Investment foundries still carry wet and dried shell moulds to the burn-out furnace by hand or with a hoist. Crews work in radiant heat, moulds crack when they are bumped, and the furnace door stays open too long. Foundry groups and the integrators who equip their cells need a six-axis industrial robot arm. It comes ready to anchor to the floor, with a heat-protected carrier that takes moulds from the drying line, sets them on the furnace hearth and clears away loose shell afterwards.

The cells run three shifts in silica dust and are hosed down. Foundry fitters do the upkeep, so drives must be exchangeable on site. The arm must stay put when power fails. Drives and safety logic sit in a separate cabinet that the buyer already specifies. Other tools in use share one standard flange.

The maker builds industrial machinery. It has machining, turning, gear cutting, sheet-metal, welding, moulding and electronics shops, and regular suppliers of castings, forgings, plastics, bearings, drives and heat treatment.

| Need | Target or limit |
|---|---|
| Payload, gripping gear included | 60 kg, centre of mass 150 mm ahead of the flange and 100 mm off its axis |
| Reach, vertical axis to wrist centre | 2.05 m |
| Speed, axes 1–3 / 4–5 / 6 | 175 / 250 / 360 deg/s |
| Turn about the vertical | full turn, ±180 deg |
| Furnace hearth | 1.2 m above floor, 1.5 m from the arm's centre |
| Moulds per lift | 35 kg, 400 × 250 mm, 400 mm high |
| Lost motion at the mould | 2 mm |
| Heat | furnace at 1,000 °C, tool inside for 10 s |
| Protection | IP67 |
| Installed mass, carrier included | at most 800 kg |
| Foundation pad | 1.0 m across |
| Tool flange | ISO 9409-1-100-6-M8 |
| Supply | 400 V three-phase |
| Volume | 1,800 a year |

## Design

**What the load asks of each axis**

1. The payload weighs 60 × 9.81 = 589 N. Its centre lies √(285² + 100²) = 302 mm from the wrist centre, as the flange is 135 mm ahead of it. Axes 4 and 5 must therefore hold 178 N m, plus about 5 N m for the tilting head's own weight, and axis 6 must hold 59 N m.

2. I take links of 900 and 960 mm, with axis 2 set 175 mm forward and the forearm 175 mm above the elbow. Reach is 175 + 900 + √(960² + 175²) = 2,051 mm. Fully stretched, the payload loads axis 2 with 589 × 2.18 = 1,284 N m. The arm's own weight adds about 2,070 N m, an estimate to be tested, which makes 3,350 N m.

**Getting over the hearth**

3. The carrier hangs 705 mm below the flange, so a 1.2 m hearth puts the wrist centre 2.04 m up. From the floor the arm would then reach only 1.24 m out. A 400 mm riser raises axis 2 to 895 mm and gives √(1.876² − 1.145²) + 0.175 = 1.66 m.

4. The riser is a rolled 8 mm drum between plates of S235. At peak effort the floor sees about 7,400 × (1 + 0.9/1.5) = 12,000 N m. Of twelve M16 anchors on an 816 mm circle, the worst placed then takes 4.9 kN. The floor ring is 860 mm across and fits the pad.

**Carrying the arm without a balancer**

5. A spring or gas balancer on axis 2 would shrink its drive, but it adds pivots and seals in silica dust. A 28 N m motor with a 171:1 cycloidal reducer gives 28 × 171 × 0.88 = 4,200 N m, so the drive alone holds the arm at 80% of rating. The motor is 265 mm long and stands 40 mm deep in a well of the frame.

6. A parallel rod could move the elbow drive down to the frame. It would save axis 2 about 27 kg × 9.81 × 0.9 m = 240 N m, which axis 2 doesn't need, and it would limit backward bending. The elbow drive sits in the arm housing: 10 N m × 171 × 0.88 = 1,505 N m. A ratio of 160 would give 1,408 N m, just under the 1,420 that axis 3 needs at full stretch.

7. Weight puts no torque on axis 1, so its drive only speeds up and brakes the arm. Its reducer is hollow for the cables.

8. The lower arm is one hollow ductile-iron box with 8 mm walls, on the right of the frame. Its narrow section sees at most 7,400 N m × 89 mm / 19 × 10⁶ mm⁴ = 35 MPa nominal. The shoulder's eighteen M12 screws hold about 15 kN m by friction, and the elbow's twelve M10 about 4.8 kN m against a 3.4 kN m peak.

**Keeping motors out of the wrist**

9. Three 4.2 kg motors at the wrist would add 12.6 × 9.81 × 0.98 = 121 N m to axis 3, which has only about 85 to spare. They stand above axis 3 and drive through the forearm: a spindle for axis 4, a tube for axis 5 and a bar inside it for axis 6.

| Axis | Ratio | Rated, N m | Needed, N m |
|---|---|---|---|
| 4 | 59.5 | 205 | 183 |
| 5 | 61.7 | 200 | 183 |
| 6 | 58.6 | 105 | 59 |

10. The last stage of axis 6 is a bought 12:1 planetary reducer whose bearing carries the tool flange. Play and torque in the gears before it count only a twelfth. With axes 4, 5 and 6 all at full speed, motor 6 runs at 3,513 + 76 + 203 = 3,792 rpm, under its 4,000.

11. Lost motion decides the gear quality. Every mesh is set to 0.04 mm: motors slide, mitres are shimmed, and eccentric parts move the other pinions. At a mould 0.8 m below the wrist, the gears then give 0.45 mm on axis 4 and 0.53 mm on axis 5. This needs ground flanks, which we order outside.

12. Gear housing and wrist housing are A356 to spare axes 2 and 3. The heavily loaded links are ductile iron.

**A full turn with cables and a stop**

13. A fixed stop would cost about 6 degrees each way: 12 mm of pin and 12 mm of lug at a radius of 222 mm. The pin slides 28 mm either way, which gives 7 degrees back.

14. Two harnesses cross axis 1 in flat two-turn spirals on greased shelves, so they wind rather than twist. One serves motors 1 and 2. The other passes axes 2 and 3 in sealed conduit outside the castings, where a fitter can reach it. Glands are potted, and their 40 mm ports pass the plugs.

15. Every motor has a spring brake that closes without power. Whether they hold the arm isn't shown, as no brake torque is listed: motors 2 and 3 need at least 3,350 / 171 = 20 and 1,420 / 171 = 8.3 N m, and the supplier has to confirm all six. Two boards in the base read the resolvers and release the brakes. A battery keeps the turns counted while the cabinet is off.

**Facing the furnace**

16. The carrier is welded from 304 tube, with a 456 × 328 mm grating. Its hanger slides over a square post and is held by one M12 knob screw, so it changes without tools. A linch pin through the screw's end keeps it from shaking out and dropping the carrier. The screw is 70 mm long for this, as one of 60 mm would stand only 5 mm out of the hanger, too little for the pin's hole. A 3 mm stainless shield between flange and carrier turns up in front of the wrist.

**Making 1,800 a year**

- Large housings: cored sand castings with 3 mm of stock and drafted walls. Opposed bearing seats in the gear and wrist housings are ground in line in one holding.
- Rear cover and wrist covers: gravity die castings, thin and open to one side.
- Riser: plasma-cut plate, welded; its three pads are then faced to one plane.
- Gears: 16MnCr5, turned, hobbed, case-hardened and ground. Shafts are slimmer than the tooth roots where the hob runs out.
- Flat covers, hood, hose bracket and shield: cut from sheet, and bent where needed.
- Bought: motors, reducers, mitre gears, bearings, seals, glands and fasteners.

**Assembly and service**

1. Weld, machine and anchor the riser.
2. On a stand with the base hatch open, fit reducer 1, frame, motor 1, then reducer 2, motor 2 and lower arm.
3. Hang the arm housing with reducer 3 and motor 3.
4. Build the forearm and gearbox on the bench, set the bearing preload with a picked shim, and bolt the unit on.
5. Build the wrist, set its play, and slide it onto the splined shafts.
6. Draw in the tested harnesses; fit boards and covers.
7. Set the robot on the riser, fill the oil, calibrate, and fit the tool.

Motors 4 to 6 come out to the rear with their pinions, motor 5 first, as the window is narrower than the three together. A hexagon key reaches their outer screws through holes in the housing. Motor 1 lifts off, and motors 2 and 3 come out to the left. Reducer 1 and the cable spirals are reached only from below, with the robot off its riser. Each brake leaves with its motor, so the tool must come off first, and the arm must hang in a hoist's sling before motor 2 or 3 is unscrewed.

**Check against the brief**

| Target | Verdict |
|---|---|
| 60 kg at the stated centre | Not shown yet on axis 3: at full stretch 589 × 1.278 = 753 N m of payload and an estimated 668 N m of own weight make about 1,420 against 1,505 rated; axes 2, 4, 5 and 6 hold it. That is only 6% above an estimate, so the arm beyond axis 3 must be weighed before motor 3 is picked |
| Reach | Met, 2,051 mm |
| Speeds | Motor speeds suffice, though axes 2 and 3 need 4,988 of 5,000 rpm; to be tested under load, as lifting the full load at full stretch and speed takes 3,350 N m × 3.05 rad/s / 0.88 = 11.6 kW from a motor rated at 5.7 kW. Motors 2 and 3 must be picked by short-time curves that allow such lifts; larger ones add weight |
| Full turn | Met, 180 − 6 + 7 = 181 degrees each way |
| Hearth | Met, 1.66 m at 1.2 m height; with the carrier lifted 100 mm to clear the bars named below, √(1.876² − 1.245²) + 0.175 = 1.58 m |
| Moulds | Weight and size met, within the 60 kg and on the grating; setting them down missed, as the carrier has no release of its own and the cell must move the moulds off it; nothing clears loose shell either. The carrier's floor and low front rail must give way to tines with raised tips, which sink between bars on the drying line and the hearth to take up and set down the mould, and it needs a scraper notched for these bars; the foundry has to agree to the bars, their pitch and their height, and tines and scraper have to be tried hot |
| Lost motion | Missed because of the hanger's play, the rest to be tested; reducers 1–3, the splines and bending add to the gears' share. The hanger is 1 mm loose on 215 mm of post, so the grating can swing 2 × 444 / 215 = 4 mm; it needs a second clamp screw, square to the first |
| Heat, IP67 | To be tested; motors 1 and 2 and the power and signal sockets are listed without a rating and must be bought to IP67 |
| Mass | Met by group weights, 435 + 195 + 16 = 646 kg; castings may bring it to about 716 kg |
| Pad | Met, 860 mm; the connector hood overhangs to 590 mm behind axis 1 |
| Flange, supply | Met: six M8 on a 100 mm circle, and 400 V motors |
| Volume | To be tested; depends on outside flank grinding of 12 × 1,800 = 21,600 gears a year, a capacity not yet confirmed |

Weak spots still open:
- Axis 3 has a static margin of only about 6%, so until motor 3 is settled the controller mustn't park a far-forward load at full stretch.
- A carrier loaded to 60 kg must stay within about 13 degrees of plumb, or axis 5 passes 200 N m. The tool also narrows the ranges of axes 2, 3, 5 and 6. The buyer has yet to agree to both.
- The flanks of pinion 4, the countershaft and cross shaft 5 see an estimated 1,400 MPa at peak, near the 1,500 that case-hardened steel endures. Their life has to be worked out, and the teeth widened if it falls short.
- The lower cable spiral bends to an estimated 80 mm radius, close to its jacket's limit; the cable's maker must approve that, or the drum must grow.
- Reducer 1's bearing must be confirmed for about 10 kN m of tilt.

The model below doesn't have the tines, the scraper and the hanger's second clamp screw yet, and its motors 2 and 3 are provisional. We can't release it until all three are in, motors 2 and 3 are settled, reducer 1's bearing and the brakes are confirmed, the other weak spots are closed and the open tests are passed.

design.py (build123d, millimetres) builds the pieces and their assembly, and ends with product, the parts list, where each made piece names the folder of its shop programs. Its other words: bodies: what moves as one, the first standing still; joins: how the copies of a body hold; joints: a tree, each at 0 in the pose drawn; stops: copies that meet at the end of a range; loops: pins that close a linkage; couples: gears, screws, belts and cables; followers: pushed along until they touch; order: each copy with the way it comes from, and how far; show: about six seconds of the product at work; stands: false if it is held, hung or bolted down; mounted: what a wall, door or bench holds; pushed: stays until it is moved on; yearly: how many are made in a year; spec: the ratings, loads, sizes and flows of such a product; drives: what moves each axis; tools: tool points with their payload; harnesses: wires and cables with their ends, holds and runs, cut to length. Part 1 of 5:

FILE: design.py
"""Six-axis industrial robot for 60 kg at 2.05 m, on its riser, with a heat shield and a carrier for shell moulds."""

import math
from collections import namedtuple
from functools import cache

from build123d import *


X, Y, Z = Vector(1, 0, 0), Vector(0, 1, 0), Vector(0, 0, 1)
ORIGIN = (0, 0, 0)

# ---------------------------------------------------------------- skeleton
# Each link has its own frame: x forward, y to the robot's left, z up, with all axes at zero.
RISER_H = 400
SHOULDER = Vector(175, 0, 495)  # axis 2, from the base face
ARM_L = 900  # axis 2 to axis 3
ELBOW_RISE = 175  # axis 3 to the forearm's axis
FOREARM_L = 960  # axis 3 to the wrist centre
FLANGE_X = 135  # wrist centre to the tool face
A1, A2, A3, A4, A5, A6 = POSE = (-32, -4.5, 27.5, 0, 68.5, 48)
RANGES = [(-180, 180), (-90, 150), (-180, 75), (-400, 400), (-125, 120), (-400, 400)]
SPEEDS = [175, 175, 175, 250, 250, 360]

BASE = Pos(0, 0, RISER_H)
FRAME = BASE * Rot(0, 0, A1)
ARM = FRAME * Pos(SHOULDER) * Rot(0, A2, 0)
HOUSE = ARM * Pos(0, 0, ARM_L) * Rot(0, A3, 0)
FORE = HOUSE * Pos(0, 0, ELBOW_RISE) * Rot(A4, 0, 0)
WRIST = FORE * Pos(FOREARM_L, 0, 0)
TILT = WRIST * Rot(0, A5, 0)
FLANGE = TILT * Rot(A6, 0, 0)
HAND = FLANGE * Plane((FLANGE_X, 0, 0), x_dir=Y, z_dir=-X).location  # the tool: z up, its front toward -y

# ---------------------------------------------------------------- shop sizes
PLAY = 0.04  # off a shaft or pilot that slides in
TIGHT = 0.03  # on a shaft that is pressed in
SNUG = 0.012  # on a journal that takes a bearing
SHRUNK = 0.024  # on a shank that is chilled in nitrogen, to go into a warmed bore
HEAVY = 0.06  # on a seat whose hot hub carries the torque by friction
HOUSED, WIDE_HOUSED, WIDE_SEAT = 0.02, 0.06, 100  # off a bearing's seat, which is warmed to take it: N7, and P7 where it is wide
BONDED = 0.02  # on the H7 seat of a small ball bearing that is tight on its shaft: retaining compound holds the outer ring without squeezing it
CLOSE = 0.01  # off a ground bush that is turned by hand in its bore
SEAL_GRIP, LIP_GRIP = 0.3, 0.5  # of a lip seal, in its seat and on its shaft
LEAD, BROKEN = 0.5, 0.3  # a lead-in chamfer, and an edge that is only broken
STOCK, DIE_STOCK = 3, 1.5  # on sand-cast and die-cast faces that are machined
DRAFT, END_DRAFT = 1.5, 1.2
PITCH = {3: 0.5, 4: 0.7, 5: 0.8, 6: 1, 8: 1.25, 10: 1.5, 12: 1.75, 16: 2}
CLEAR = {3: 3.4, 4: 4.5, 5: 5.5, 6: 6.6, 8: 9, 10: 11, 12: 13.5, 16: 17.5}
HEADS = {3: (5.5, 2.5), 4: (7, 3), 5: (8.5, 4), 6: (10, 5), 8: (13, 6), 10: (16, 8), 12: (18, 10), 16: (24, 14)}  # ISO 4762: head, socket
LOW_HEAD = 3.5  # of an M5 screw to DIN 7984
FINE = 1.5  # pitch of plugs
PLUG_M, PLUG_L, PLUG_SEAT, PLUG_KEY, FLUSH_PLUG_L, OILWAY_D = 12, 12, 19, 6, 10, 8  # DIN 908 and DIN 906
DOWEL_FLOAT = 0.3  # each way, of the second dowel of a pair in its slot
MARK_W, MARK_DEPTH = 3, 4  # each axis has a notch or dot on both its links, which line up at its zero
TOOLING_D = 5.5  # the holes by which a casting is screwed to the machine's plate
CARBIDE_POINT, HSS_POINT = 140, 118  # of drills


# ---------------------------------------------------------------- places, sketches and features
def facing(spot, way):
    """The plane through spot that looks along way."""
    first = Z if abs(way.X) > 0.5 else X
    return Plane(spot, x_dir=first - way * first.dot(way), z_dir=way)


def at(spot, way=Z, spin=0):
    return facing(spot, way).location * Rot(0, 0, spin)


def on(link, spots, way):
    return [link * at(spot, way) for spot in spots]


def polar(radius, angle):
    return radius * math.cos(math.radians(angle)), radius * math.sin(math.radians(angle))


def ring(centre, way, circle, count, start=0):
    return [facing(centre, way).from_local_coords(polar(circle / 2, start + 360 * k / count)) for k in range(count)]


def moved(spots, by):
    return [Vector(spot) + by for spot in spots]


def placed(place, spots):
    return [(place * Pos(spot)).position for spot in spots]


def both_sides(half):
    """An outline that is symmetric about its first axis, from its upper half."""
    return half + [(p[0], -p[1], *p[2:]) for p in half[::-1] if p[1]]


def oblong(u0, u1, v0, v1, r=0):
    return [(u0, v0, r), (u1, v0, r), (u1, v1, r), (u0, v1, r)]


def corners(points):
    """Each corner (u, v, radius) as the points that draw it: one if sharp, two for a chamfer (radius under 0), three for an arc."""
    drawn = []
    for before, here, after in zip(points[-1:] + points[:-1], points, points[1:] + points[:1]):
        p, r = Vector(here[:2]), here[2] if len(here) > 2 else 0
        a, b = (Vector(before[:2]) - p).normalized(), (Vector(after[:2]) - p).normalized()
        half = math.acos(max(-1, min(1, a.dot(b)))) / 2
        if r > 0:
            drawn.append([p + a * (r / math.tan(half)), p + (a + b).normalized() * (r / math.sin(half) - r), p + b * (r / math.tan(half))])
        else:
            drawn.append([p - a * r, p - b * r] if r else [p])
    return drawn


def outline(points, plane=Plane.XY):
    if sum(p[0] * q[1] - q[0] * p[1] for p, q in zip(points, points[1:] + points[:1])) < 0:
        points = points[::-1]
    drawn = corners(points)
    with BuildSketch(plane) as sketch:
        with BuildLine():
            for corner, following in zip(drawn, drawn[1:] + drawn[:1]):
                if len(corner) > 1:
                    (ThreePointArc if len(corner) == 3 else Line)(*corner)
                Line(corner[-1], following[0])
        make_face()
    return sketch.sketch


def disc(d, spot=ORIGIN, way=Z):
    with BuildSketch(facing(spot, way)) as sketch:
        Circle(d / 2)
    return sketch.sketch


def hexagon(flats, z):
    return outline([polar(flats / math.sqrt(3), 60 * k) for k in range(6)], Plane.XY.offset(z))


def side(y):
    """The plane at y on which points are (x, z)."""
    return Plane.XZ.offset(-y)


def across(x):
    """The plane at x on which points are (y, z)."""
    return Plane.YZ.offset(x)


def half_section(profile, centre=ORIGIN, way=Z):
    radial = facing(centre, way).x_dir
    return outline([(p[0] / 2, *p[1:]) for p in profile], Plane(centre, x_dir=radial, z_dir=radial.cross(way)))


def turn(profile, centre=ORIGIN, way=Z, mode=Mode.ADD):
    """Revolves a profile of (diameter, place along the axis, corner)."""
    revolve(half_section(profile, centre, way), Axis(centre, way), mode=mode)


def sleeve(bore, d, z0, z1, edge=0):
    return [(bore, z0, -edge if bore else 0), (d, z0, -edge), (d, z1, -edge), (bore, z1, -edge if bore else 0)]


def stepped(start, outside, inside=(), lead=LEAD):
    """The profile of a turned piece from its steps (diameter, where it ends), with a lead-in on every edge that stands out."""

    def line(steps, sign):
        points, z = [], start
        for k, (d, end) in enumerate(steps):
            proud = [j not in range(len(steps)) or sign * (d - steps[j][0]) > 3 * LEAD for j in (k - 1, k + 1)]
            points += [(d, z, -lead * proud[0]), (d, end, -lead * proud[1])]
            z = end
        return points

    return line(outside, 1) + (line(inside, -1) if inside else [(0, start), (0, outside[-1][1])])[::-1]


def drafted(sketch, way, ahead, behind=0, mode=Mode.ADD):
    """Draws a sketch on the parting plane into one or both halves of the mould."""
    for amount, direction in ((ahead, way), (behind, -way)):
        if amount:
            face = sketch.face()
            extrude(face if face.normal_at().dot(direction) > 0 else -face, amount, taper=DRAFT, mode=mode)


def ridged(spot, way, half):
    """Drafts the stock on an end face both ways from the parting, which lies across y."""
    ridge = STOCK - 1 + half * math.tan(math.radians(END_DRAFT))
    plane = Plane(spot, x_dir=way, z_dir=way.cross(Y))
    extrude(outline(both_sides([(ridge, 0), (STOCK - 1, half), (4 * STOCK, half)]), plane), half, both=True, mode=Mode.SUBTRACT)


def boss(d, spot, way, length, behind=0):
    """A drafted round boss that stands length high on spot, d across at its top."""
    turn([(0, -behind), (d + 2 * (length + behind) * math.tan(math.radians(DRAFT)), -behind), (d, length), (0, length)], spot, way)


# A machined feature: its spots lie on the finished face, and way points out of the metal, toward the tool.
Cut = namedtuple("Cut", "kind way spots d depth inner pitch point", defaults=(0, 0, 0, CARBIDE_POINT))


def faced(way, spots, d, inner=0):
    return Cut("face", way, spots, d, 2 * STOCK, inner)


def spot_faced(way, spots, d):
    """The seat of a washer or a plug's collar."""
    return Cut("spot", way, spots, d, 2 * STOCK)


def back_faced(way, spots, d, inner):
    """A square face that looks away from the tool: a disc cutter goes through the hole inner, and round the spots."""
    return Cut("back", way, spots, d, 2 * STOCK, inner)


def planed(way, rim, width):
    """A flat joint face, width wide along the closed line rim."""
    return Cut("plane", way, rim, width, 2 * STOCK)


def bored(way, spots, d, depth, inner=0):
    """A seat to grade 7 with a lead-in; inner is the hole that is there before."""
    return Cut("seat", way, spots, d, depth, inner)


def sunk(way, spots, d, depth, inner=0):
    return Cut("sink", way, spots, d, depth, inner)


def spigot(way, spots, d, depth):
    return Cut("spigot", way, spots, d, depth)


def slotted(way, ends, width, depth):
    return Cut("slot", way, ends, width, depth)


def notch(way, rim, out):
    """A zero mark across the rim of a face."""
    return slotted(way, [Vector(rim) + out * reach for reach in (2 * MARK_DEPTH, -MARK_DEPTH)], MARK_W, MARK_DEPTH)


def drilled(way, spots, d, depth, point=CARBIDE_POINT):
    return Cut("drill", way, spots, d, depth, point=point)


def reamed(way, spots, d, depth):
    return Cut("ream", way, spots, d, depth)


def dowelled(way, spots, d, depth):
    """What takes a pair of dowels: a reamed hole, and a close slot that points at it, so that their distance needn't match."""
    first, second = spots
    line = (second - first).normalized()
    return [reamed(way, [first], d, depth), Cut("close slot", way, [second + line * s * DOWEL_FLOAT for s in (-1, 1)], d, depth)]


def tapped(way, spots, m, depth, pitch=0, inner=0):
    return Cut("tap", way, spots, m, depth, inner, pitch or PITCH[m])


def pilot_hole(cut):
    """Diameter and depth of what is drilled for a hole."""
    return {"drill": (cut.d, cut.depth), "ream": (cut.d - 0.2, cut.depth + 1), "tap": (cut.d - cut.pitch, cut.depth + 2 * cut.pitch)}[cut.kind]


def cutter(cut):
    """What one round feature takes away."""
    d, depth, over = cut.d, cut.depth, 1
    if cut.kind in ("face", "spot"):
        profile = sleeve(cut.inner, d, 0, depth)
    elif cut.kind == "spigot":
        profile = [(d - 2 * (LEAD + over), over), (d, -LEAD), (d, -depth), (d + 12 * STOCK, -depth), (d + 12 * STOCK, over)]
    elif cut.kind == "seat":
        profile = [(0, 0), (d + 2 * LEAD, 0), (d, -LEAD), (d, -depth), (0, -depth)]
    elif cut.kind == "sink":
        profile = sleeve(0, d, -depth, 0)
    else:
        core, deep = pilot_hole(cut)
        point = 0 if cut.inner else core / 2 * math.tan(math.radians(90 - cut.point / 2))
        below = [(core, -depth), (core, -deep)] if core < d else []
        profile = [(0, over), (d, over), (d, -depth), *below, (0, -deep - point)]
    with BuildPart() as tool:
        turn(profile)
    return tool.part


def stadium(a, b, way, width):
    plane = Plane((a + b) / 2, x_dir=b - a, z_dir=way)
    with BuildSketch(plane) as sketch:
        SlotCenterToCenter((b - a).length, width)
    return sketch.sketch


def machine(cuts):
    """Takes the machined features out of the part that is being built."""
    for cut in cuts:
        spots = [Vector(spot) for spot in cut.spots]
        if cut.kind in ("plane", "back"):
            plane, behind = facing(spots[0], cut.way), cut.kind == "back"
            flat = [plane.to_local_coords(spot) for spot in spots]
            us, vs, r = [p.X for p in flat], [p.Y for p in flat], cut.d / 2
            extrude(outline(oblong(min(us) - r, max(us) + r, min(vs) - r, max(vs) + r, r * behind), plane), cut.depth, dir=-cut.way if behind else cut.way, mode=Mode.SUBTRACT)
        elif cut.kind in ("slot", "close slot"):
            extrude(stadium(*spots, cut.way, cut.d), cut.depth, dir=-cut.way, mode=Mode.SUBTRACT)
        else:
            tool = cutter(cut)
            with Locations(*[at(spot, cut.way) for spot in spots]):
                add(tool, mode=Mode.SUBTRACT)


def casting(skin, cores, cuts):
    with BuildPart() as piece:
        add(skin)
        for core in cores:
            add(core, mode=Mode.SUBTRACT)
        machine(cuts)
    return piece.part


def plate(shape, thickness, cuts=(), windows=(), z=0, chamfers=()):
    """A flat piece; its shape and windows are outlines, or the diameters of circles. Each chamfer is (the side whose cut edges it breaks, its size)."""
    with BuildPart() as piece:
        for k, line in enumerate([shape, *windows]):
            sketch = outline(line, Plane.XY.offset(z)) if isinstance(line, list) else disc(line, (0, 0, z))
            extrude(sketch, thickness, mode=Mode.SUBTRACT if k else Mode.ADD)
        for way, size in chamfers:
            chamfer(piece.faces().sort_by(Axis(ORIGIN, way))[-1].edges(), size)
        machine(cuts)
    return piece.part


# ---------------------------------------------------------------- gears and keys
Gear = namedtuple("Gear", "module teeth shift")
MOTOR_PINION, INPUT_WHEEL = Gear(1, 14, 0.3), Gear(1, 119, -0.3)
TILT_PINION, HOLLOW_WHEEL = Gear(1.25, 14, 0.3), Gear(1.25, 126, -0.3)
FAST_PINION, INNER_WHEEL = Gear(1, 47, 0), Gear(1, 86, 0)
COUNTER_PINION, FOREARM_WHEEL = Gear(1.75, 14, 0.3), Gear(1.75, 98, -0.3)
CHEEK_PINION, CHEEK_WHEEL = Gear(2, 14, 0.3), Gear(2, 96, -0.3)
LEFT_PINION, LEFT_WHEEL = Gear(2, 30, 0), Gear(2, 80, 0)
LARGE_MITRE, SMALL_MITRE = Gear(3, 22, 0), Gear(2.5, 18, 0)  # their curved teeth are drawn straight
OUTER_SPLINE, INNER_SPLINE = Gear(0.7, 40, 0), Gear(0.8, 17, 0)
PRESSURE_ANGLE = 20
ROOT_ROUND = 0.3  # the depth of a mitre gap's round floor, in modules
# Every mesh is set at assembly: mitres by shims, motor pinions by sliding the motor, the others by an eccentric.
BACKLASH = 0.02  # off each tooth, as set
# After hardening, a gear grinder outside finishes the flanks of the spur gears on their ground seats. Run-out then takes 0.012 of a mesh's 0.04 of play.
FLANK_STOCK, FLANK_GRADE, FLANK_CROWN = 0.1, 5, 0.004

Key = namedtuple("Key", "width height length sunk")  # DIN 6885 A
KEY_5, KEY_8, KEY_10 = Key(5, 5, 14, 3), Key(8, 7, 18, 4), Key(10, 8, 22, 5)
LONG_KEY_5, LONG_KEY_8 = KEY_5._replace(length=22), KEY_8._replace(length=25)


def pitch_d(gear):
    return gear.module * gear.teeth


def tip_d(gear):
    return gear.module * (gear.teeth + 2 + 2 * gear.shift)


def centres(pinion, wheel):
    return (pitch_d(pinion) + pitch_d(wheel)) / 2


def flank(gear, addendum=1.0, dedendum=1.25, thinned=BACKLASH):
    """(radius, half the tooth's angle) up an involute flank, from the root."""
    m, z, alpha = gear.module, gear.teeth, math.radians(PRESSURE_ANGLE)
    base, root, tip = m * z / 2 * math.cos(alpha), m * (z / 2 + gear.shift - dedendum), m * (z / 2 + gear.shift + addendum)
    half = (math.pi / 2 + 2 * gear.shift * math.tan(alpha) - thinned / m) / z + math.tan(alpha) - alpha
    radii = [root + (tip - root) * k / 5 for k in range(6)]
    rolls = [math.acos(min(1, base / r)) for r in radii]
    return [(r, math.degrees(half - math.tan(a) + a)) for r, a in zip(radii, rolls)]


def toothed(gear, thinned):
    step, edges = 360 / gear.teeth, []
    for k in range(gear.teeth):
        rising, falling = [[polar(r, k * step + s * angle) for r, angle in flank(gear, 1.1, thinned=thinned)] for s in (-1, 1)]
        root, angle = flank(gear, thinned=thinned)[0]
        edges += [Edge.make_spline(rising), Edge.make_line(rising[-1], falling[-1]), Edge.make_spline(falling[::-1]), Edge.make_line(falling[0], polar(root, (k + 1) * step - angle))]
    return Wire(edges)


def cut_teeth(gear, z0, z1):
    gaps = Face(Wire.make_circle(tip_d(gear) / 2 + gear.module), [toothed(gear, BACKLASH)])
    extrude(Pos(0, 0, z0 - LEAD) * gaps, z1 - z0 + 2 * LEAD, dir=Z, mode=Mode.SUBTRACT, clean=False)


def cone_length(gear):
    return pitch_d(gear) / math.sqrt(2)


def mitre_gap(gear):
    """One flank of a mitre gear's gap on the back cone: (half its width, height over the pitch cone)."""
    spur = Gear(gear.module, gear.teeth * math.sqrt(2), 0)
    wall = [(w, h - cone_length(gear)) for h, w in (polar(r, 180 / spur.teeth - angle) for r, angle in flank(spur, 1.2, 1.25 - ROOT_ROUND))]
    return [(wall[0][0] * u, wall[0][1] + ROOT_ROUND * gear.module * v) for u, v in (polar(1, angle) for angle in (-75, -50, -25))] + wall


def cone_point(gear, along, height):
    """(diameter, distance from the apex) of a point so far along the pitch cone, and so many modules above it."""
    rise = height * gear.module * along / cone_length(gear)
    return math.sqrt(2) * (along + rise), (along - rise) / math.sqrt(2)


def cut_mitre_teeth(gear):
    ray, sections = (X + Z).normalized(), []
    for share in (0.6, 1.1):
        left, right = [[(h * share, s * w * share) for w, h in mitre_gap(gear)] for s in (1, -1)]
        with BuildSketch(Plane(ray * cone_length(gear) * share, x_dir=X - Z, z_dir=ray)) as section:
            with BuildLine():
                Spline(*left[::-1], *right)
                Line(left[-1], right[-1])
            make_face()
        sections.append(section.sketch)
    gap = loft(sections, ruled=True, mode=Mode.PRIVATE)
    with PolarLocations(0, gear.teeth, 180 / gear.teeth):
        add(gap, mode=Mode.SUBTRACT)


def keyseat(key, d, z):
    reach = (key.length - key.width) / 2
    return slotted(X, [(d / 2 + LEAD, 0, z - reach), (d / 2 + LEAD, 0, z + reach)], key.width, key.sunk + LEAD)


def keyway_top(key, d):
    return d / 2 + key.height - key.sunk + 0.3


def key_at(key, d, z):
    return at((d / 2 - key.sunk, 0, z), X)


# A turned piece: its profile, its spur teeth (gear, from, to) or mitre teeth, its keyway (key, bore), what is milled and drilled, and the spline in its bore.
Round = namedtuple("Round", "profile teeth mitre keyway cuts spline", defaults=(None, None, None, (), None))


def blank(piece):
    """Its profile; the rim that takes spur teeth keeps its edges."""
    return [p[:2] if piece.teeth and p[0] == tip_d(piece.teeth[0]) else p for p in piece.profile]


def turned(piece):
    with BuildPart() as part:
        turn(blank(piece))
        machine(piece.cuts)
        if piece.keyway:
            key, bore = piece.keyway
            extrude(outline(oblong(0, keyway_top(key, bore), -key.width / 2, key.width / 2)), FOREARM_L, both=True, mode=Mode.SUBTRACT)
        if piece.teeth:
            cut_teeth(*piece.teeth)
        if piece.mitre:
            cut_mitre_teeth(piece.mitre)
        if piece.spline:
            extrude(Face(toothed(piece.spline, 0)), FOREARM_L, dir=Z, mode=Mode.SUBTRACT, clean=False)
    return part.part


def eccentric(piece, d, throw):
    """A turned sleeve whose outside is ground to d about a line that lies throw off its axis."""
    with BuildPart() as part:
        turn(piece.profile)
        extrude(disc(d, Y * throw), FOREARM_L, both=True, mode=Mode.INTERSECT)
        machine(piece.cuts)
    return part.part


# ---------------------------------------------------------------- bought units
Size = namedtuple("Size", "bore d width")
B6002, B6004, B6906 = Size(15, 32, 9), Size(20, 42, 12), Size(30, 47, 9)  # deep-groove bearings
B3009, B71820 = Size(45, 75, 23), Size(100, 125, 13)  # angular-contact bearings of two rows and of one
NJ202, B30202, B32909, B32014 = Size(15, 35, 11), Size(15, 35, 11.75), Size(45, 68, 15), Size(70, 110, 25)  # cylindrical and taper roller bearings
ROLLER_TRACK_D, ROLLER_RIB_D, ROLLER_RIB_W = 19.3, 21.6, 2.5  # of the NJ202's inner ring
TUBE_SEAL, TILT_SEAL = Size(140, 160, 12), Size(100, 115, 8)  # lip seals against the outside
CABLE_TUBE_SEAL, SPINDLE_SEAL, OUTER_SEAL, INNER_SEAL = Size(75, 90, 10), Size(30, 42, 7), Size(30, 62, 7), Size(16, 22, 3)  # those that keep each gearbox's oil in it
BUSH, BUSH_COLLAR, THRUST_WASHER = Size(25, 30, 8), Size(25, 37, 2), Size(16, 30, 1.5)
BUSH_OVER = 0.04  # the bush's bore is E6 as sold; pressing closes it by 0.026, and a mandrel then sizes it to H7, which leaves the hub 0.04 to 0.06 of play
MITRE_SHIM, SMALL_SHIM, PRELOAD_SHIM, TILT_SHIM = Size(45, 55, 0.5), Size(15, 25, 0.5), Size(28, 34.8, 0.25), Size(100, 110, 1)  # picked or peeled to set play and preload
TAPER_SHIM = Size(70, 80, 1)  # picked to set the preload of the forearm's bearings
WASHER_8, WASHER_10 = Size(8.4, 16, 1.6), Size(10.5, 20, 2)  # ISO 7089, 300 HV, under heads that bear on aluminium

ORing = namedtuple("ORing", "bore cord")
SQUEEZED, GROOVE_W = 0.8, 1.3  # a groove's depth and width, in cords
GASKET_T, GASKET_W, REBATE_DEPTH, REBATE_W = 4, 5, 2.7, 5.5  # a foam gasket, and the rebate in which it lies

# Servo motors: the flange lies on z = 0 and the shaft points to +z.
Motor = namedtuple("Motor", "square length flange pilot circle m shaft shaft_l seal added_stack", defaults=(0,))
LARGE_MOTOR = Motor(150, 225, 14, 130, 165, 10, 28, 50, ORing(135, 3))
MOTOR_2_WELL = 40  # axis 2 has no balancer: its motor's stack is longer by this, and the motor stands as deep in a well of the frame
SHOULDER_MOTOR = LARGE_MOTOR._replace(length=LARGE_MOTOR.length + MOTOR_2_WELL, added_stack=MOTOR_2_WELL)
ELBOW_MOTOR = Motor(130, 170, 12, 110, 145, 8, 22, 40, ORing(115, 3))
WRIST_MOTOR = Motor(80, 150, 8, 70, 90, 6, 19, 13, ORing(72, 2))
TILT_MOTOR = WRIST_MOTOR._replace(shaft_l=32)  # its shaft reaches past the other two wheels, up to the mesh of axis 5
PILOT_L, SOCKET_H, SOCKET_GAP, END_CAP = 3, 8, 36, 42
SHANK_D, SHANK_L, SHANK_R = 12, 22, 1.5  # a wrist motor's shaft is bored for its pinion

# Cycloidal reducers: the case's flange lies on z = 0 and the output faces +z.
Reducer = namedtuple("Reducer", "pilot pilot_l flange flange_t circle count m neck neck_z out out_z out_circle out_count out_m bore ratio seal")
REDUCER_1 = Reducer(300, 28, 372, 20, 342, 16, 12, 300, 64, 256, 72, 230, 10, 12, CABLE_TUBE_SEAL.d, 140, ORing(310, 3))
REDUCER_2 = Reducer(255, 80, 310, 25, 284, 16, 12, 250, 44, 200, 56, 160, 18, 12, 42, 171, ORing(260, 3))
REDUCER_3 = Reducer(182, 43, 224, 18, 205, 16, 8, 180, 28, 146, 37, 112, 12, 10, 34, 171, ORing(186, 3))
CENTRE_GEAR_D, CENTRE_GEAR_W, CENTRE_GEAR_RISE, INPUT_1_D = 188, 12, 8, 36
OUTPUT_1_SEAL = ORing(202, 3)  # inside the bolt circle of the hollow reducer; the other two have closed outputs
DRAIN_Y, DRAIN_M, DRAIN_PITCH, DRAIN_THREAD = 139, 10, 1, 7  # the port at the bottom of its oil
DRAIN_PORT = tapped(-Z, [(0, DRAIN_Y, -REDUCER_1.pilot_l)], DRAIN_M, 12, DRAIN_PITCH)
REEL_SPIN, REEL_HOLES = Rot(0, 0, 75), [(*polar(52, angle), 0) for angle in (75, 180, 285)]  # threads under its output take the cable drum
REEL_SCREWS = placed(REEL_SPIN, moved(REEL_HOLES, -Z * REDUCER_1.pilot_l))

MAIN_BUNDLE, SIDE_BUNDLE = 22, 18  # the harness to the upper arm, and that to motors 1 and 2
SHOULDER_HOSE, ELBOW_HOSE = 48, 35
COUPLING_D = SHOULDER_HOSE + 6
CLIP_T, CLIP_W, CLIP_EAR = 3, 20, 16
DAMPER_D, SHOULDER_DAMPER_H, ELBOW_DAMPER_H, DAMPER_STUD = 40, 45, 30, 10
DAMPER_PIN_D, DAMPER_PIN_L, DAMPER_PIN_IN = 25, 45, 20  # the elbow's dampers are struck from the side, and have steel cores
GLAND_H, FITTING_NECK = 24, 22
# Each gland is potted on its harness and has a flange, which closes a port that the plugs pass
PORT_D, GLAND_W, GLAND_T, GLAND_SPIGOT = 40, 52, 6, 5
GLAND_HOLES, GLAND_ENDS = [[X * s * reach for s in (-1, 1)] for reach in (35, 17)]


def housed(size):
    return size.d - (WIDE_HOUSED if size.d > WIDE_SEAT else HOUSED)


def seal_groove(seal, z, way):
    """The groove of an O-ring in the face at z that looks along way."""
    middle, width = seal.bore + seal.cord, GROOVE_W * seal.cord
    return faced(way, [Z * z - way * SQUEEZED * seal.cord], middle + width, middle - width)


def make_o_ring(seal):
    """It lies under z = 0, and is drawn round into the face that squeezes it."""
    with BuildPart() as o_ring:
        with Locations((0, 0, (0.5 - SQUEEZED) * seal.cord)):
            Torus((seal.bore + seal.cord) / 2, seal.cord / 2)
    return o_ring.part


def motor_holes(motor, z=0):
    return ring((0, 0, z), Z, motor.circle, 4, 45)


def motor_sockets(motor):
    """The mouths of the power and the resolver socket, and the way out."""
    if motor in (WRIST_MOTOR, TILT_MOTOR):
        return [Vector(0, s * SOCKET_GAP / 2, -motor.length - SOCKET_H) for s in (1, -1)], -Z
    return [Vector(motor.square / 2 + SOCKET_H, s * SOCKET_GAP / 2, END_CAP / 2 - motor.length) for s in (1, -1)], X


def motor_inside(motor):
    """Diameters of the air gap and the brake, and where the winding and the brake end."""
    plain = motor.length - motor.added_stack
    return 0.5 * motor.square, 0.75 * motor.square, 0.4 * plain - motor.length, 0.2 * plain - motor.length


def make_motor_stator(motor):
    half, notch = motor.square / 2, motor.circle / math.sqrt(8) - motor.m
    gap, brake, winding_end, brake_end = motor_inside(motor)
    quarter, plate_end = [(half, notch - 4, 2), (notch, notch, 5), (notch - 4, half, 2)], -3 * motor.flange - motor.added_stack
    with BuildPart() as stator:
        extrude(outline(oblong(-half, half, -half, half, -1.4 * motor.m)), -motor.flange)
        extrude(outline(both_sides(quarter + [(-u, v, r) for u, v, r in quarter[::-1]])), END_CAP + 1 - motor.length)
        extrude(outline(both_sides(quarter + [(-u, v, r) for u, v, r in quarter[::-1]]), Plane.XY.offset(-motor.length)), END_CAP)
        turn(sleeve(0, motor.square - 4, 1 - motor.length, 0))
        turn(sleeve(0, motor.pilot - PLAY, -1, PILOT_L, LEAD))
        extrude(outline(oblong(-notch / 1.5, notch / 1.5, END_CAP + 8 - motor.length, plate_end, 3), across(-half)), 1.5, mode=Mode.SUBTRACT)  # rating plate
        for y, z, r in oblong(5 - notch / 1.5, notch / 1.5 - 5, END_CAP + 13 - motor.length, plate_end - 5):
            extrude(disc(4, (1.5 - half, y, z), -X), 1.2)  # its rivets
        for spot in ring(-Z * motor.length, Z, 2.2 * notch, 4, 45):  # the sunk screws of the end cap
            turn(sleeve(HEADS[5][0], HEADS[5][0] + 1.5, 0, 4), spot, mode=Mode.SUBTRACT)
            extrude(Pos(spot) * hexagon(HEADS[5][1], 0), 3, mode=Mode.SUBTRACT)
        for angle in (90, 180, 270) * (motor in (LARGE_MOTOR, SHOULDER_MOTOR)):  # a groove along each edge of the frame, which leaves a rib
            for y in (notch - 9, 9 - notch):
                extrude(Rot(0, 0, angle) * outline(oblong(half - 1.5, half, y - 1.5, y + 1.5), Plane.XY.offset(-motor.flange)), END_CAP + motor.flange - motor.length, mode=Mode.SUBTRACT)
        mouths, way = motor_sockets(motor)
        for mouth, d in zip(mouths, (26, 16)):
            extrude(disc(d, mouth, way), -SOCKET_H)
        turn([(0, PILOT_L), (motor.shaft + 0.1, PILOT_L), (motor.shaft + 0.1, -motor.flange), (gap, -motor.flange), (gap, winding_end), (brake, winding_end), (brake, 6 - motor.length), (0, 6 - motor.length)], mode=Mode.SUBTRACT)
        machine([sunk(Z, motor_holes(motor), CLEAR[motor.m], motor.flange), seal_groove(motor.seal, 0, Z)])
    return stator.part


def make_motor_rotor(motor):
    gap, brake, winding_end, brake_end = motor_inside(motor)
    with BuildPart() as rotor:
        turn(stepped(8 - motor.length, [(motor.shaft, winding_end + 1), (gap - 1, -motor.flange - 0.1), (motor.shaft, motor.shaft_l)]))
        if motor in (WRIST_MOTOR, TILT_MOTOR):
            machine([sunk(Z, [(0, 0, motor.shaft_l)], SHANK_D, SHANK_L)])
        else:
            extrude(outline(oblong(0, motor.shaft / 2 + 2, -4, 4), Plane.XY.offset(12)), motor.shaft_l - 15)  # its key
    return rotor.part


def make_motor_brake(motor):
    gap, brake, winding_end, brake_end = motor_inside(motor)
    return turned(Round(stepped(brake_end, [(brake, winding_end - 10), (brake - 12, winding_end - 4), (brake, winding_end)], [(motor.shaft + 1, winding_end)])))


def make_motor_resolver(motor):
    gap, brake, winding_end, brake_end = motor_inside(motor)
    return turned(Round(sleeve(motor.shaft + 1, 52, brake_end - 20, brake_end, LEAD)))


def case_holes(unit, z=0):
    return ring((0, 0, z), Z, unit.circle, unit.count, 180 / unit.count)


def output_holes(unit, z):
    return ring((0, 0, z), Z, unit.out_circle, unit.out_count, 180 / unit.out_count)


def output_cuts(unit):
    top, through = output_holes(unit, unit.out_z), unit.out_z + unit.pilot_l
    if unit is REDUCER_1:
        return [sunk(Z, top, CLEAR[unit.out_m], through), sunk(Z, [(0, 0, unit.out_z)], unit.bore, through), seal_groove(OUTPUT_1_SEAL, unit.out_z, Z), tapped(-Z, REEL_SCREWS, 6, 12)]
    return [tapped(Z, top, unit.out_m, 2 * unit.out_m), sunk(-Z, [(0, 0, -unit.pilot_l)], unit.bore, unit.pilot_l)]


def make_reducer_case(unit):
    steps = [(unit.pilot - PLAY, 0), (unit.flange, unit.flange_t), (unit.neck, unit.neck_z)]
    bore = [(unit.out + 0.2, 10 - unit.pilot_l), (unit.out + 16.2, unit.neck_z - 10), (unit.out + 0.2, unit.neck_z)]
    cuts = [sunk(Z, case_holes(unit, unit.flange_t), CLEAR[unit.m], unit.flange_t), seal_groove(unit.seal, 0, -Z)]
    return turned(Round(stepped(-unit.pilot_l, steps, bore), cuts=cuts + [DRAIN_PORT] * (unit is REDUCER_1)))


def make_reducer_output(unit):
    steps = [(unit.out - PLAY, 10.1 - unit.pilot_l), (unit.out + 16, unit.neck_z - 10.1), (unit.out - PLAY, unit.out_z)]
    return turned(Round(stepped(-unit.pilot_l, steps), cuts=output_cuts(unit)))


def make_input_gear(motor, d, reach):
    """A reducer's input gear, keyed and shrunk on the motor's shaft; its teeth end reach from the motor's flange."""
    with BuildPart() as gear:
        turn(stepped(8, [(motor.shaft + 10, motor.shaft_l + 5), (d - 10, reach - CENTRE_GEAR_W), (d, reach)]))
        turn(sleeve(0, motor.shaft - TIGHT, 0, motor.shaft_l), mode=Mode.SUBTRACT)
        extrude(outline(oblong(0, motor.shaft / 2 + 2.3, -4, 4)), motor.shaft_l, mode=Mode.SUBTRACT)
    return gear.part


def make_centre_gear():
    top = REDUCER_1.out_z + CENTRE_GEAR_RISE + CENTRE_GEAR_W
    return turned(Round(stepped(top - 42, [(REDUCER_1.bore - 0.1, top - CENTRE_GEAR_W), (CENTRE_GEAR_D, top)], [(CABLE_TUBE_D + 2, top)])))


def raceway(size, gap):
    """The line between a bearing's rings; balls and rollers alike are drawn as a rib on the inner one"""
    middle, rise, w = (size.bore + size.d) / 2, (size.d - size.bore) / 6, size.width
    land = middle + rise if gap else middle - rise
    return [(land, 0), (land, w / 4 - gap), (middle + 1.6 * rise + 2 * gap, w / 4 - gap), (middle + 1.6 * rise + 2 * gap, 3 * w / 4 + gap), (land, 3 * w / 4 + gap), (land, w)]


def make_inner_ring(size):
    return turned(Round([(size.bore, 0, -0.3), *raceway(size, 0), (size.bore, size.width, -0.3)]))


def make_outer_ring(size):
    return turned(Round([(size.d, 0, -0.3), *raceway(size, 0.03), (size.d, size.width, -0.3)]))


def make_roller_inner_ring():
    """A cylindrical roller bearing comes apart: this ring has one rib, and its chamfered end slides in between the rollers."""
    return turned(Round(stepped(0, [(ROLLER_RIB_D, ROLLER_RIB_W), (ROLLER_TRACK_D, NJ202.width)], [(NJ202.bore, NJ202.width)])))


def make_roller_outer_ring():
    """It keeps the rollers in their cage; they are drawn as one rib"""
    land = (NJ202.bore + NJ202.d) / 2
    return turned(Round(stepped(0, [(NJ202.d, NJ202.width)], [(land, ROLLER_RIB_W + PLAY), (ROLLER_TRACK_D + PLAY, NJ202.width - ROLLER_RIB_W), (land, NJ202.width)])))


def make_lip_seal(size):
    """It is open toward the oil, at +z."""
    b, d, w = size.bore - LIP_GRIP, size.d + SEAL_GRIP, size.width
    t = min(1, w / 6)
    return turned(Round([(b + 3 * t, 0), (d, 0, -t / 2), (d, w, -t / 2), (d - 3 * t, w), (d - 3 * t, w / 4), (b + 5 * t, w / 4), (b + 5 * t, w - t), (b + 2 * t, w - t), (b, w - 2 * t), (b, w - 3 * t), (b + 3 * t, w / 4)]))


@cache
def make_screw(m, length, low=False):
    head, socket, height = (HEADS[m][0], HEADS[m][1] - 1, LOW_HEAD) if low else (*HEADS[m], m)
    with BuildPart() as screw:
        turn([(0, -length), (m, -length, -min(0.6, 0.12 * m)), (m, 0), (head, 0), (head, height, -m / 10), (0, height)])
        extrude(hexagon(socket, height), -0.55 * height, mode=Mode.SUBTRACT)
    return screw.part


def make_washer(size):
    return turned(Round(sleeve(size.bore, size.d, 0, size.width)))


def make_shim(size):
    return turned(Round(sleeve(size.bore + 0.1, size.d, 0, size.width)))


def make_dowel(d, length):
    return turned(Round(sleeve(0, d, 0, length, d / 10)))


def make_key(key):
    reach = (key.length - key.width) / 2
    with BuildPart() as piece:
        extrude(stadium(-X * reach, X * reach, Z, key.width), key.height)
    return piece.part


def make_oil_plug():
    with BuildPart() as plug:
        turn(stepped(-PLUG_L, [(PLUG_M, 0), (17, 3)]))
        extrude(hexagon(PLUG_KEY, 3), -7, mode=Mode.SUBTRACT)
    return plug.part


def make_flush_plug():
    with BuildPart() as plug:
        turn(sleeve(0, PLUG_M, -FLUSH_PLUG_L, 0, LEAD))
        extrude(hexagon(PLUG_KEY, 0), -5, mode=Mode.SUBTRACT)
    return plug.part


def make_breather():
    with BuildPart() as breather:
        turn(stepped(-FLUSH_PLUG_L, [(PLUG_M, 1), (15, 12)], [(5, 8), (0.8, 12)], lead=BROKEN))
        extrude(hexagon(17, 1), 5)
        extrude(disc(5), 8, mode=Mode.SUBTRACT)
    return breather.part


def port(place, wall, core=0):
    """The seat of a gland, its opening and its two threads."""
    way = Vector([round(v) for v in Plane(place).z_dir])
    return [slotted(way, placed(place, moved(GLAND_ENDS, Z * (STOCK + 1))), GLAND_W + 2, STOCK + 1), sunk(way, [place.position], PORT_D, wall, core), tapped(way, placed(place, GLAND_HOLES), 6, 12)]


def make_gland(bundle, hose=0):
    """With a hose, it ends in a sealed socket for that conduit."""
    top = GLAND_H + FITTING_NECK * bool(hose)
    with BuildPart() as gland:
        extrude(stadium(*GLAND_ENDS, Z, GLAND_W), GLAND_T)
        turn(sleeve(0, PORT_D - 0.4, -GLAND_SPIGOT, GLAND_H, 1))
        if hose:
            turn(sleeve(0, max(hose + 8, PORT_D + 2), FITTING_NECK - 4, top, LEAD))
            turn(sleeve(0, hose, FITTING_NECK, top), mode=Mode.SUBTRACT)
        turn(sleeve(0, bundle, -GLAND_SPIGOT, top), mode=Mode.SUBTRACT)
        machine([sunk(-Z, GLAND_HOLES, CLEAR[6], GLAND_T)])
    return gland.part


def make_conduit_coupling():
    """The wide conduit comes from -z, and the slim one goes on toward +z."""
    return turned(Round([(SHOULDER_HOSE, -12), (COUPLING_D, -12, -LEAD), (COUPLING_D, 15), (ELBOW_HOSE + 7, 24), (ELBOW_HOSE + 7, 32, -LEAD), (ELBOW_HOSE + 1, 32), (ELBOW_HOSE + 1, 12), (SHOULDER_HOSE, 12)]))


def clip_reach(bore):
    return bore / 2 + CLIP_EAR


def make_clip(bore):
    """A rubber-lined clip to DIN 3016: its screw stands at the origin, and the bundle runs along y."""
    reach = clip_reach(bore)
    centre = (-reach, -CLIP_W / 2, bore / 2 + CLIP_T)
    with BuildPart() as clip:
        extrude(disc(bore + 2 * CLIP_T - 0.2, centre, Y), CLIP_W)
        extrude(outline([(-reach, -CLIP_W / 2), (8, -CLIP_W / 2, 6), (8, CLIP_W / 2, 6), (-reach, CLIP_W / 2)]), CLIP_T - 1)
        extrude(disc(bore, centre, Y), CLIP_W, mode=Mode.SUBTRACT)
        extrude(disc(CLEAR[6]), CLIP_T, mode=Mode.SUBTRACT)
    return clip.part


def make_shoulder_damper():
    return turned(Round([(0, -DAMPER_STUD), (8, -DAMPER_STUD, -LEAD), (8, 0), (DAMPER_D, 0), (DAMPER_D, SHOULDER_DAMPER_H, 5), (0, SHOULDER_DAMPER_H)]))


def make_elbow_damper():
    bore, depth = DAMPER_PIN_D - 1, DAMPER_PIN_L - DAMPER_PIN_IN
    return turned(Round([(0, depth), (bore, depth), (bore, 0), (DAMPER_D, 0), (DAMPER_D, ELBOW_DAMPER_H, 5), (0, ELBOW_DAMPER_H)]))


def make_flanged_bush():
    return turned(Round(stepped(-BUSH_COLLAR.width, [(BUSH_COLLAR.d, 0), (BUSH.d + TIGHT, BUSH.width)], [(BUSH.bore + BUSH_OVER, BUSH.width)])))


# ---------------------------------------------------------------- riser
FLOOR_RING, RISER_FLANGE, RISER_TOP = Size(640, 860, 25), Size(620, 770, 20), Size(340, 770, 25)
DRUM_D, DRUM_T = 660, 8
RISER_CHAMFER = 1.5  # on the plasma-cut edges that a hand meets
RING_CHAMFERS, TOP_CHAMFERS = [(Z, RISER_CHAMFER)], [(Z, RISER_CHAMFER), (-Z, RISER_CHAMFER)]
PAD_L, PAD_W, PAD_T = 140, 90, 12
DRUM_Z = FLOOR_RING.width + RISER_FLANGE.width
RISER_TOP_Z = RISER_H - PAD_T - RISER_TOP.width
DRUM_H = RISER_TOP_Z - DRUM_Z
RISER_BOLTS = ring(ORIGIN, Z, 722, 12)
ANCHORS = ring(ORIGIN, Z, 816, 12, 15)
SIGHT_ANGLES, SIGHT_HALF, SIGHT_DEPTH, FLOOR_R = range(75, 360, 90), 0.5, 4, FLOOR_RING.d / 2  # notches in the rim, by which the ring is set on its lines
FLOOR_RING_SHAPE = [corner for angle in SIGHT_ANGLES for corner in (polar(FLOOR_R, angle - SIGHT_HALF), polar(FLOOR_R - SIGHT_DEPTH, angle), polar(FLOOR_R, angle + SIGHT_HALF),
                                                                    (*polar(FLOOR_R / math.cos(math.radians(45 - SIGHT_HALF)), angle + 45), FLOOR_R - 1))]
FOOT_PITCH, FOOT_H = 50, 44
FEET = [Pos(-118, -232) * Rot(0, 0, 180), Pos(-118, 232), Pos(252, 0) * Rot(0, 0, -90)]  # each looks outward along its y
FOOT_HOLES = [(FOOT_PITCH / 2, 0, 0), (-FOOT_PITCH / 2, 0, 0)]
FOOT_BOLTS = [spot for foot in FEET for spot in placed(foot, FOOT_HOLES)]
SLEEVE_SPOTS = FOOT_BOLTS[0:4:2]
SLEEVE_D, SLEEVE_RISE = 25, 8
FOOT_WASHER = Size(17, 30, 3)
GUIDE_SLEEVE = Round(stepped(-PAD_T, [(SLEEVE_D - PLAY, SLEEVE_RISE)], [(CLEAR[16], SLEEVE_RISE)]))
FLOOR_RING_CUTS = [tapped(-Z, RISER_BOLTS, 16, FLOOR_RING.width + 4), drilled(-Z, ANCHORS, CLEAR[16], FLOOR_RING.width + 1)]
RISER_FLANGE_CUTS = [drilled(-Z, RISER_BOLTS, CLEAR[16], RISER_FLANGE.width + 1)]
RISER_TOP_CUTS = [tapped(Z, moved(FOOT_BOLTS, Z * RISER_TOP.width), 16, RISER_TOP.width + 4)]
PAD_SHAPE = oblong(-PAD_L / 2, PAD_L / 2, -PAD_W / 2, PAD_W / 2, 10)
# The pads are faced, bored and drilled on the welded riser.
PAD_CUTS = [planed(Z, [(x, y, PAD_T) for x, y, r in oblong(-PAD_L / 2, PAD_L / 2, -PAD_W / 4, PAD_W / 4)], 63),
            drilled(Z, moved(FOOT_HOLES, Z * PAD_T), CLEAR[16], PAD_T + 0.5), bored(Z, moved(FOOT_HOLES[:1], Z * PAD_T), SLEEVE_D, PAD_T + 0.2, CLEAR[16])]


def make_floor_ring():
    return plate(FLOOR_RING_SHAPE, FLOOR_RING.width, FLOOR_RING_CUTS, [FLOOR_RING.bore], chamfers=RING_CHAMFERS)


def make_riser_flange():
    return plate(RISER_FLANGE.d, RISER_FLANGE.width, RISER_FLANGE_CUTS, [RISER_FLANGE.bore], chamfers=RING_CHAMFERS)


def make_riser_drum():
    return plate(DRUM_D, DRUM_H, windows=[DRUM_D - 2 * DRUM_T])


def make_riser_top():
    return plate(RISER_TOP.d, RISER_TOP.width, RISER_TOP_CUTS, [RISER_TOP.bore], chamfers=TOP_CHAMFERS)


def make_riser_pad():
    return plate(PAD_SHAPE, PAD_T, PAD_CUTS)


def make_guide_sleeve():
    return turned(GUIDE_SLEEVE)


# ---------------------------------------------------------------- base
SKIRT_D, SKIRT_Z, BASE_H = 456, 28, 148
BOX_REAR, BOX_HALF, BOX_TOP, BASE_WALL = -400, 140, 204, 9
BOX_FLOOR = SKIRT_Z + BASE_WALL
BOX_MIDDLE = (SKIRT_Z + BOX_TOP) / 2
SEAT_1_Z = BASE_H - REDUCER_1.flange_t
REDUCER_1_AT = Pos(0, 0, SEAT_1_Z)
DECK_Z = SEAT_1_Z - REDUCER_1.pilot_l - 2
HATCH_D, SHEET_T = 354, 3
HATCH_SCREWS = ring((0, 0, SKIRT_Z), Z, HATCH_D + 24, 8, 22.5)
PANEL = Plane((BOX_REAR, 0, BOX_MIDDLE), x_dir=Y, z_dir=X).location  # the connector plate's inner face
PANEL_HOLES = [(u, v, 0) for u in (-128, 0, 128) for v in (-80, 80)]
MOUTH_U, MOUTH_V, MOUTH_R = 118, 68, 8  # the opening behind it
STOP_X, STOP_D, STOP_COLLAR, STOP_H, STOP_TRAVEL, STOP_LUG_HALF = -222, 24, Size(0, 36, 12), 28, 28, 12
STOP_ENDS = [Vector(STOP_X, s * (STOP_TRAVEL + 1), BOX_TOP) for s in (-1, 1)]
KEEPER_T = 12
KEEPER_SCREWS = [Vector(STOP_X - 29, y, BOX_TOP) for y in (-52, 0, 52)]
HORN_Y, HORN_Z, HORN_T, HORN_FOOT = -112, BOX_TOP - 2, 25, 22
HORN_SCREWS = [Vector(x, HORN_Y, HORN_Z) for x in (-232, -252)]
HORN_DOWELS = [Vector(x, HORN_Y + y, HORN_Z) for x, y in ((-242, 7), (-262, -7))]
HOOD_SCREWS = [Vector(x, y, BOX_TOP) for x in (-370, -330) for y in (-70, 70)]

# Each harness crosses axis 1 in a flat spiral under the reducer, which winds and unwinds like a clock spring between a drum that turns with the frame
# and a clip in the base. Each glides on a greased shelf of the drum
LOOP_TURNS, LOOP_R, LOOP_ANGLES = 2, 195, (150, 162)  # turns at the zero of axis 1; where the upper and the lower bundle are clipped
BASE_CLIPS = [Vector(*polar(LOOP_R + clip_reach(bore), angle), BOX_FLOOR) for bore, angle in zip((MAIN_BUNDLE, SIDE_BUNDLE), LOOP_ANGLES)]
POST_H, POST_STUD = 25, 8  # lifts the upper clip clear of the lower bundle
ELBOW_SIDE, ELBOW_DROP, DRAIN_PIPE, DRAIN_BUSH = 14, 10, Size(6, 18, 84), Size(18, 24, 14)  # a pipe leads the oil of axis 1 over the spiral and out through the skirt
DRAIN_AT = at((0, DRAIN_Y + ELBOW_SIDE, SEAT_1_Z - REDUCER_1.pilot_l - ELBOW_DROP), Y)
DRAIN_EXIT = Vector(0, SKIRT_D / 2, DRAIN_AT.position.Z)


def mouth(grow, radius=0):
    return oblong(-MOUTH_U - grow, MOUTH_U + grow, -MOUTH_V - grow, MOUTH_V + grow, radius)


REBATE_CORNERS = placed(PANEL, mouth(REBATE_W - 6))
BASE_SEAT = [
    sunk(Z, [(0, 0, BASE_H)], REDUCER_1.flange + 2, REDUCER_1.flange_t, REDUCER_1.pilot - 2 * STOCK),
    bored(Z, [(0, 0, SEAT_1_Z)], REDUCER_1.pilot, SEAT_1_Z - DECK_Z + 1, REDUCER_1.pilot - 2 * STOCK),
]
BASE_CUTS = [
    *[planed(-Z, placed(foot, [(-45, -6, 0), (45, -6, 0)]), 80) for foot in FEET],
    sunk(-Z, [(0, 0, SKIRT_Z)], HATCH_D + 2 * REBATE_W, REBATE_DEPTH, HATCH_D - 2 * STOCK),
    tapped(-Z, HATCH_SCREWS + moved(BASE_CLIPS, -Z * BASE_WALL), 6, BASE_WALL + 2),
    drilled(-Z, FOOT_BOLTS, CLEAR[16], FOOT_H + STOCK + 1),
    bored(-Z, SLEEVE_SPOTS, SLEEVE_D, SLEEVE_RISE + 0.2, CLEAR[16]),
    faced(Z, moved(FOOT_BOLTS, Z * FOOT_H), FOOT_WASHER.d + 2),
    slotted(Z, STOP_ENDS, STOP_COLLAR.d + 0.3, STOP_COLLAR.width + 0.2),
    tapped(Z, KEEPER_SCREWS, 10, 16),
    slotted(Z, [(x, HORN_Y, BOX_TOP) for x in (-226, -272)], HORN_T + 5, BOX_TOP - HORN_Z),
    tapped(Z, HORN_SCREWS, 8, 15),
    reamed(Z, HORN_DOWELS, 5, 7),
    notch(Z, (REDUCER_1.flange / 2 + 9, 0, BASE_H), X),
    tapped(Z, HOOD_SCREWS, 6, BASE_WALL + 2),
    planed(-X, placed(PANEL, [(-130, -78, 0), (130, -78, 0), (130, 78, 0), (-130, 78, 0)]), 50),
    *[slotted(-X, ends, 12, REBATE_DEPTH) for ends in zip(REBATE_CORNERS, REBATE_CORNERS[1:] + REBATE_CORNERS[:1])],
    tapped(-X, placed(PANEL, PANEL_HOLES), 6, 12),
]
BASE_HOLES = [tapped(Z, case_holes(REDUCER_1, SEAT_1_Z), REDUCER_1.m, SEAT_1_Z - DECK_Z + 4), drilled(Y, [DRAIN_EXIT], DRAIN_BUSH.d, DRAIN_BUSH.width)]


@cache
def base_foot():
    with BuildPart() as foot:
        drafted(outline(oblong(-57, 57, -36, 24, 10), Plane.XY.offset(SKIRT_Z)), Z, 0, SKIRT_Z + STOCK)
        drafted(outline(oblong(-57, 57, -100, 24, 10), Plane.XY.offset(SKIRT_Z)), Z, FOOT_H + STOCK - SKIRT_Z)
        for x in (-49, 49):  # gussets
            loft([outline(oblong(x - 6, x + 6, -98, 18, 4), Plane.XY.offset(FOOT_H)), outline(oblong(x - 4, x + 4, -95, -28, 3), Plane.XY.offset(BASE_H - 16))])
    return foot.part


@cache
def base_skin():
    foot = base_foot()
    with BuildPart() as skin:
        drafted(outline(oblong(BOX_REAR - 5.5, -130, -BOX_HALF - 2, BOX_HALF + 2, 6), Plane.XY.offset(SKIRT_Z)), Z, BOX_TOP - SKIRT_Z)
        turn([(0, BASE_H - 10), (382, BASE_H - 10), (388, BOX_TOP), (0, BOX_TOP)], mode=Mode.SUBTRACT)
        turn([(0, SKIRT_Z), (SKIRT_D, SKIRT_Z), (SKIRT_D - 5, 118, 10), (396, BASE_H, 6), (0, BASE_H)])
        with Locations(*FEET):
            add(foot)
    return skin.part


@cache
def base_cores():
    half, bore = BOX_HALF - BASE_WALL - 2, REDUCER_1.pilot - 2 * STOCK
    with BuildPart() as core:
        extrude(outline(oblong(-half, half, BOX_FLOOR, BOX_TOP - BASE_WALL, 8), across(BOX_REAR + 16)), 232)
        turn(sleeve(0, 408, DECK_Z, BOX_TOP), mode=Mode.SUBTRACT)
        extrude(outline([(-278, BOX_TOP), (-262, 180, 6), (-140, 180), (-140, BOX_TOP)], side(0)), BOX_HALF, both=True, mode=Mode.SUBTRACT)  # under the stop pin
        extrude(outline(mouth(0, MOUTH_R), Plane(PANEL).offset(-40)), 60)
        turn([(0, -10), (HATCH_D - 3, -10), (HATCH_D, SKIRT_Z), (HATCH_D, BOX_FLOOR), (SKIRT_D - 22, BOX_FLOOR, 6), (SKIRT_D - 25, DECK_Z + 16, 6), (384, DECK_Z + 16, 6), (370, DECK_Z, 6), (bore, DECK_Z),
              (bore, SEAT_1_Z + STOCK), (REDUCER_1.flange - 4, SEAT_1_Z + STOCK), (REDUCER_1.flange - 8, BASE_H + 30), (0, BASE_H + 30)])
    return [core.part]


def make_base():
    return casting(base_skin(), base_cores(), BASE_SEAT + BASE_CUTS + BASE_HOLES)


BOTTOM_COVER_D = HATCH_D + 46
BOTTOM_COVER_CUTS = [drilled(-Z, moved(HATCH_SCREWS, -Z * SKIRT_Z), CLEAR[6], SHEET_T + 1)]
STOP_PIN = Round(stepped(-STOP_COLLAR.width, [(STOP_COLLAR.d, 0), (STOP_D, STOP_H)]))
KEEPER_SHAPE = oblong(-43, 25, -66, 66, 8)
KEEPER_SLOT = oblong(-STOP_D / 2 - 0.7, STOP_D / 2 + 0.7, -STOP_TRAVEL - STOP_D / 2, STOP_TRAVEL + STOP_D / 2, STOP_D / 2)
KEEPER_CUTS = [drilled(-Z, moved(KEEPER_SCREWS, Vector(-STOP_X, 0, -BOX_TOP)), CLEAR[10], KEEPER_T + 1)]
HORN = (side(HORN_Y + HORN_T / 2)).location  # the bracket that carries the calibration face of axis 1
HORN_SHAPE = [(-221, HORN_Z), (-221, HORN_Z + HORN_FOOT, 4), (-268, HORN_Z + HORN_FOOT, 12), (-296, 268, 40), (-296, 356, 6), (-328, 356, 6), (-328, HORN_Z + 54, 60), (-274, HORN_Z)]
HORN_TARGET = Vector(-312, 326, HORN_T - 1)
HORN_CUTS = [
    faced(Z, [HORN_TARGET], 72),
    tapped(Z, [HORN_TARGET], 6, 12),
    planed(-Y, [(x, HORN_Z, HORN_T / 2) for x in (-221, -274)], 40),
    drilled(-Y, placed(HORN.inverse(), HORN_SCREWS), CLEAR[8], HORN_FOOT + 1),
    *dowelled(-Y, placed(HORN.inverse(), HORN_DOWELS), 5, 7.4),
]
TARGET_SHAPE = oblong(-23, 23, -23, 23, 4)
TARGET_CUTS = [drilled(-Z, [ORIGIN], CLEAR[6], SHEET_T + 1)]
HOOD_T, HOOD_R, HOOD_HALF, HOOD_FROM, HOOD_TO, HOOD_DROP, HOOD_CORNER = 2, 3, 146, -590, -290, 160, 35
HOOD_CUTS = [drilled(-Z, HOOD_SCREWS, CLEAR[6], HOOD_T + 1)]


def make_bottom_cover():
    return plate(BOTTOM_COVER_D, SHEET_T, BOTTOM_COVER_CUTS)


def make_bottom_gasket():
    return plate(HATCH_D + 2 * GASKET_W, GASKET_T, windows=[HATCH_D])


def make_drain_elbow():
    """Its stud points to +z, and its outlet to +y."""
    half, outlet = ELBOW_SIDE / 2, Vector(0, ELBOW_SIDE, -ELBOW_DROP)
    with BuildPart() as elbow:
        extrude(outline(oblong(-half, half, -half, ELBOW_SIDE, 2), Plane.XY.offset(-ELBOW_DROP)), half, both=True)
        turn(stepped(-ELBOW_DROP, [(DRAIN_M + 3, 0), (DRAIN_M, DRAIN_THREAD)]))
        machine([sunk(Y, [outlet], DRAIN_M, DRAIN_THREAD + 2), sunk(Y, [outlet], 7, ELBOW_SIDE + 4), sunk(Z, [Z * DRAIN_THREAD], 6, DRAIN_THREAD + ELBOW_DROP)])
    return elbow.part


def make_drain_pipe():
    bore, d, length = DRAIN_PIPE
    return turned(Round(stepped(-DRAIN_THREAD, [(DRAIN_M, 0), (DRAIN_M + 2, length - 24), (d, length)], [(bore, length - PLUG_L - 3), (PLUG_M, length)])))


def make_drain_grommet():
    bore, d, width = DRAIN_BUSH
    return turned(Round(stepped(-width, [(d + 2 * SEAL_GRIP, 0), (d + 6, 2)], [(bore - 2 * SEAL_GRIP, 2)])))


def make_stop_pin():
    return turned(STOP_PIN)
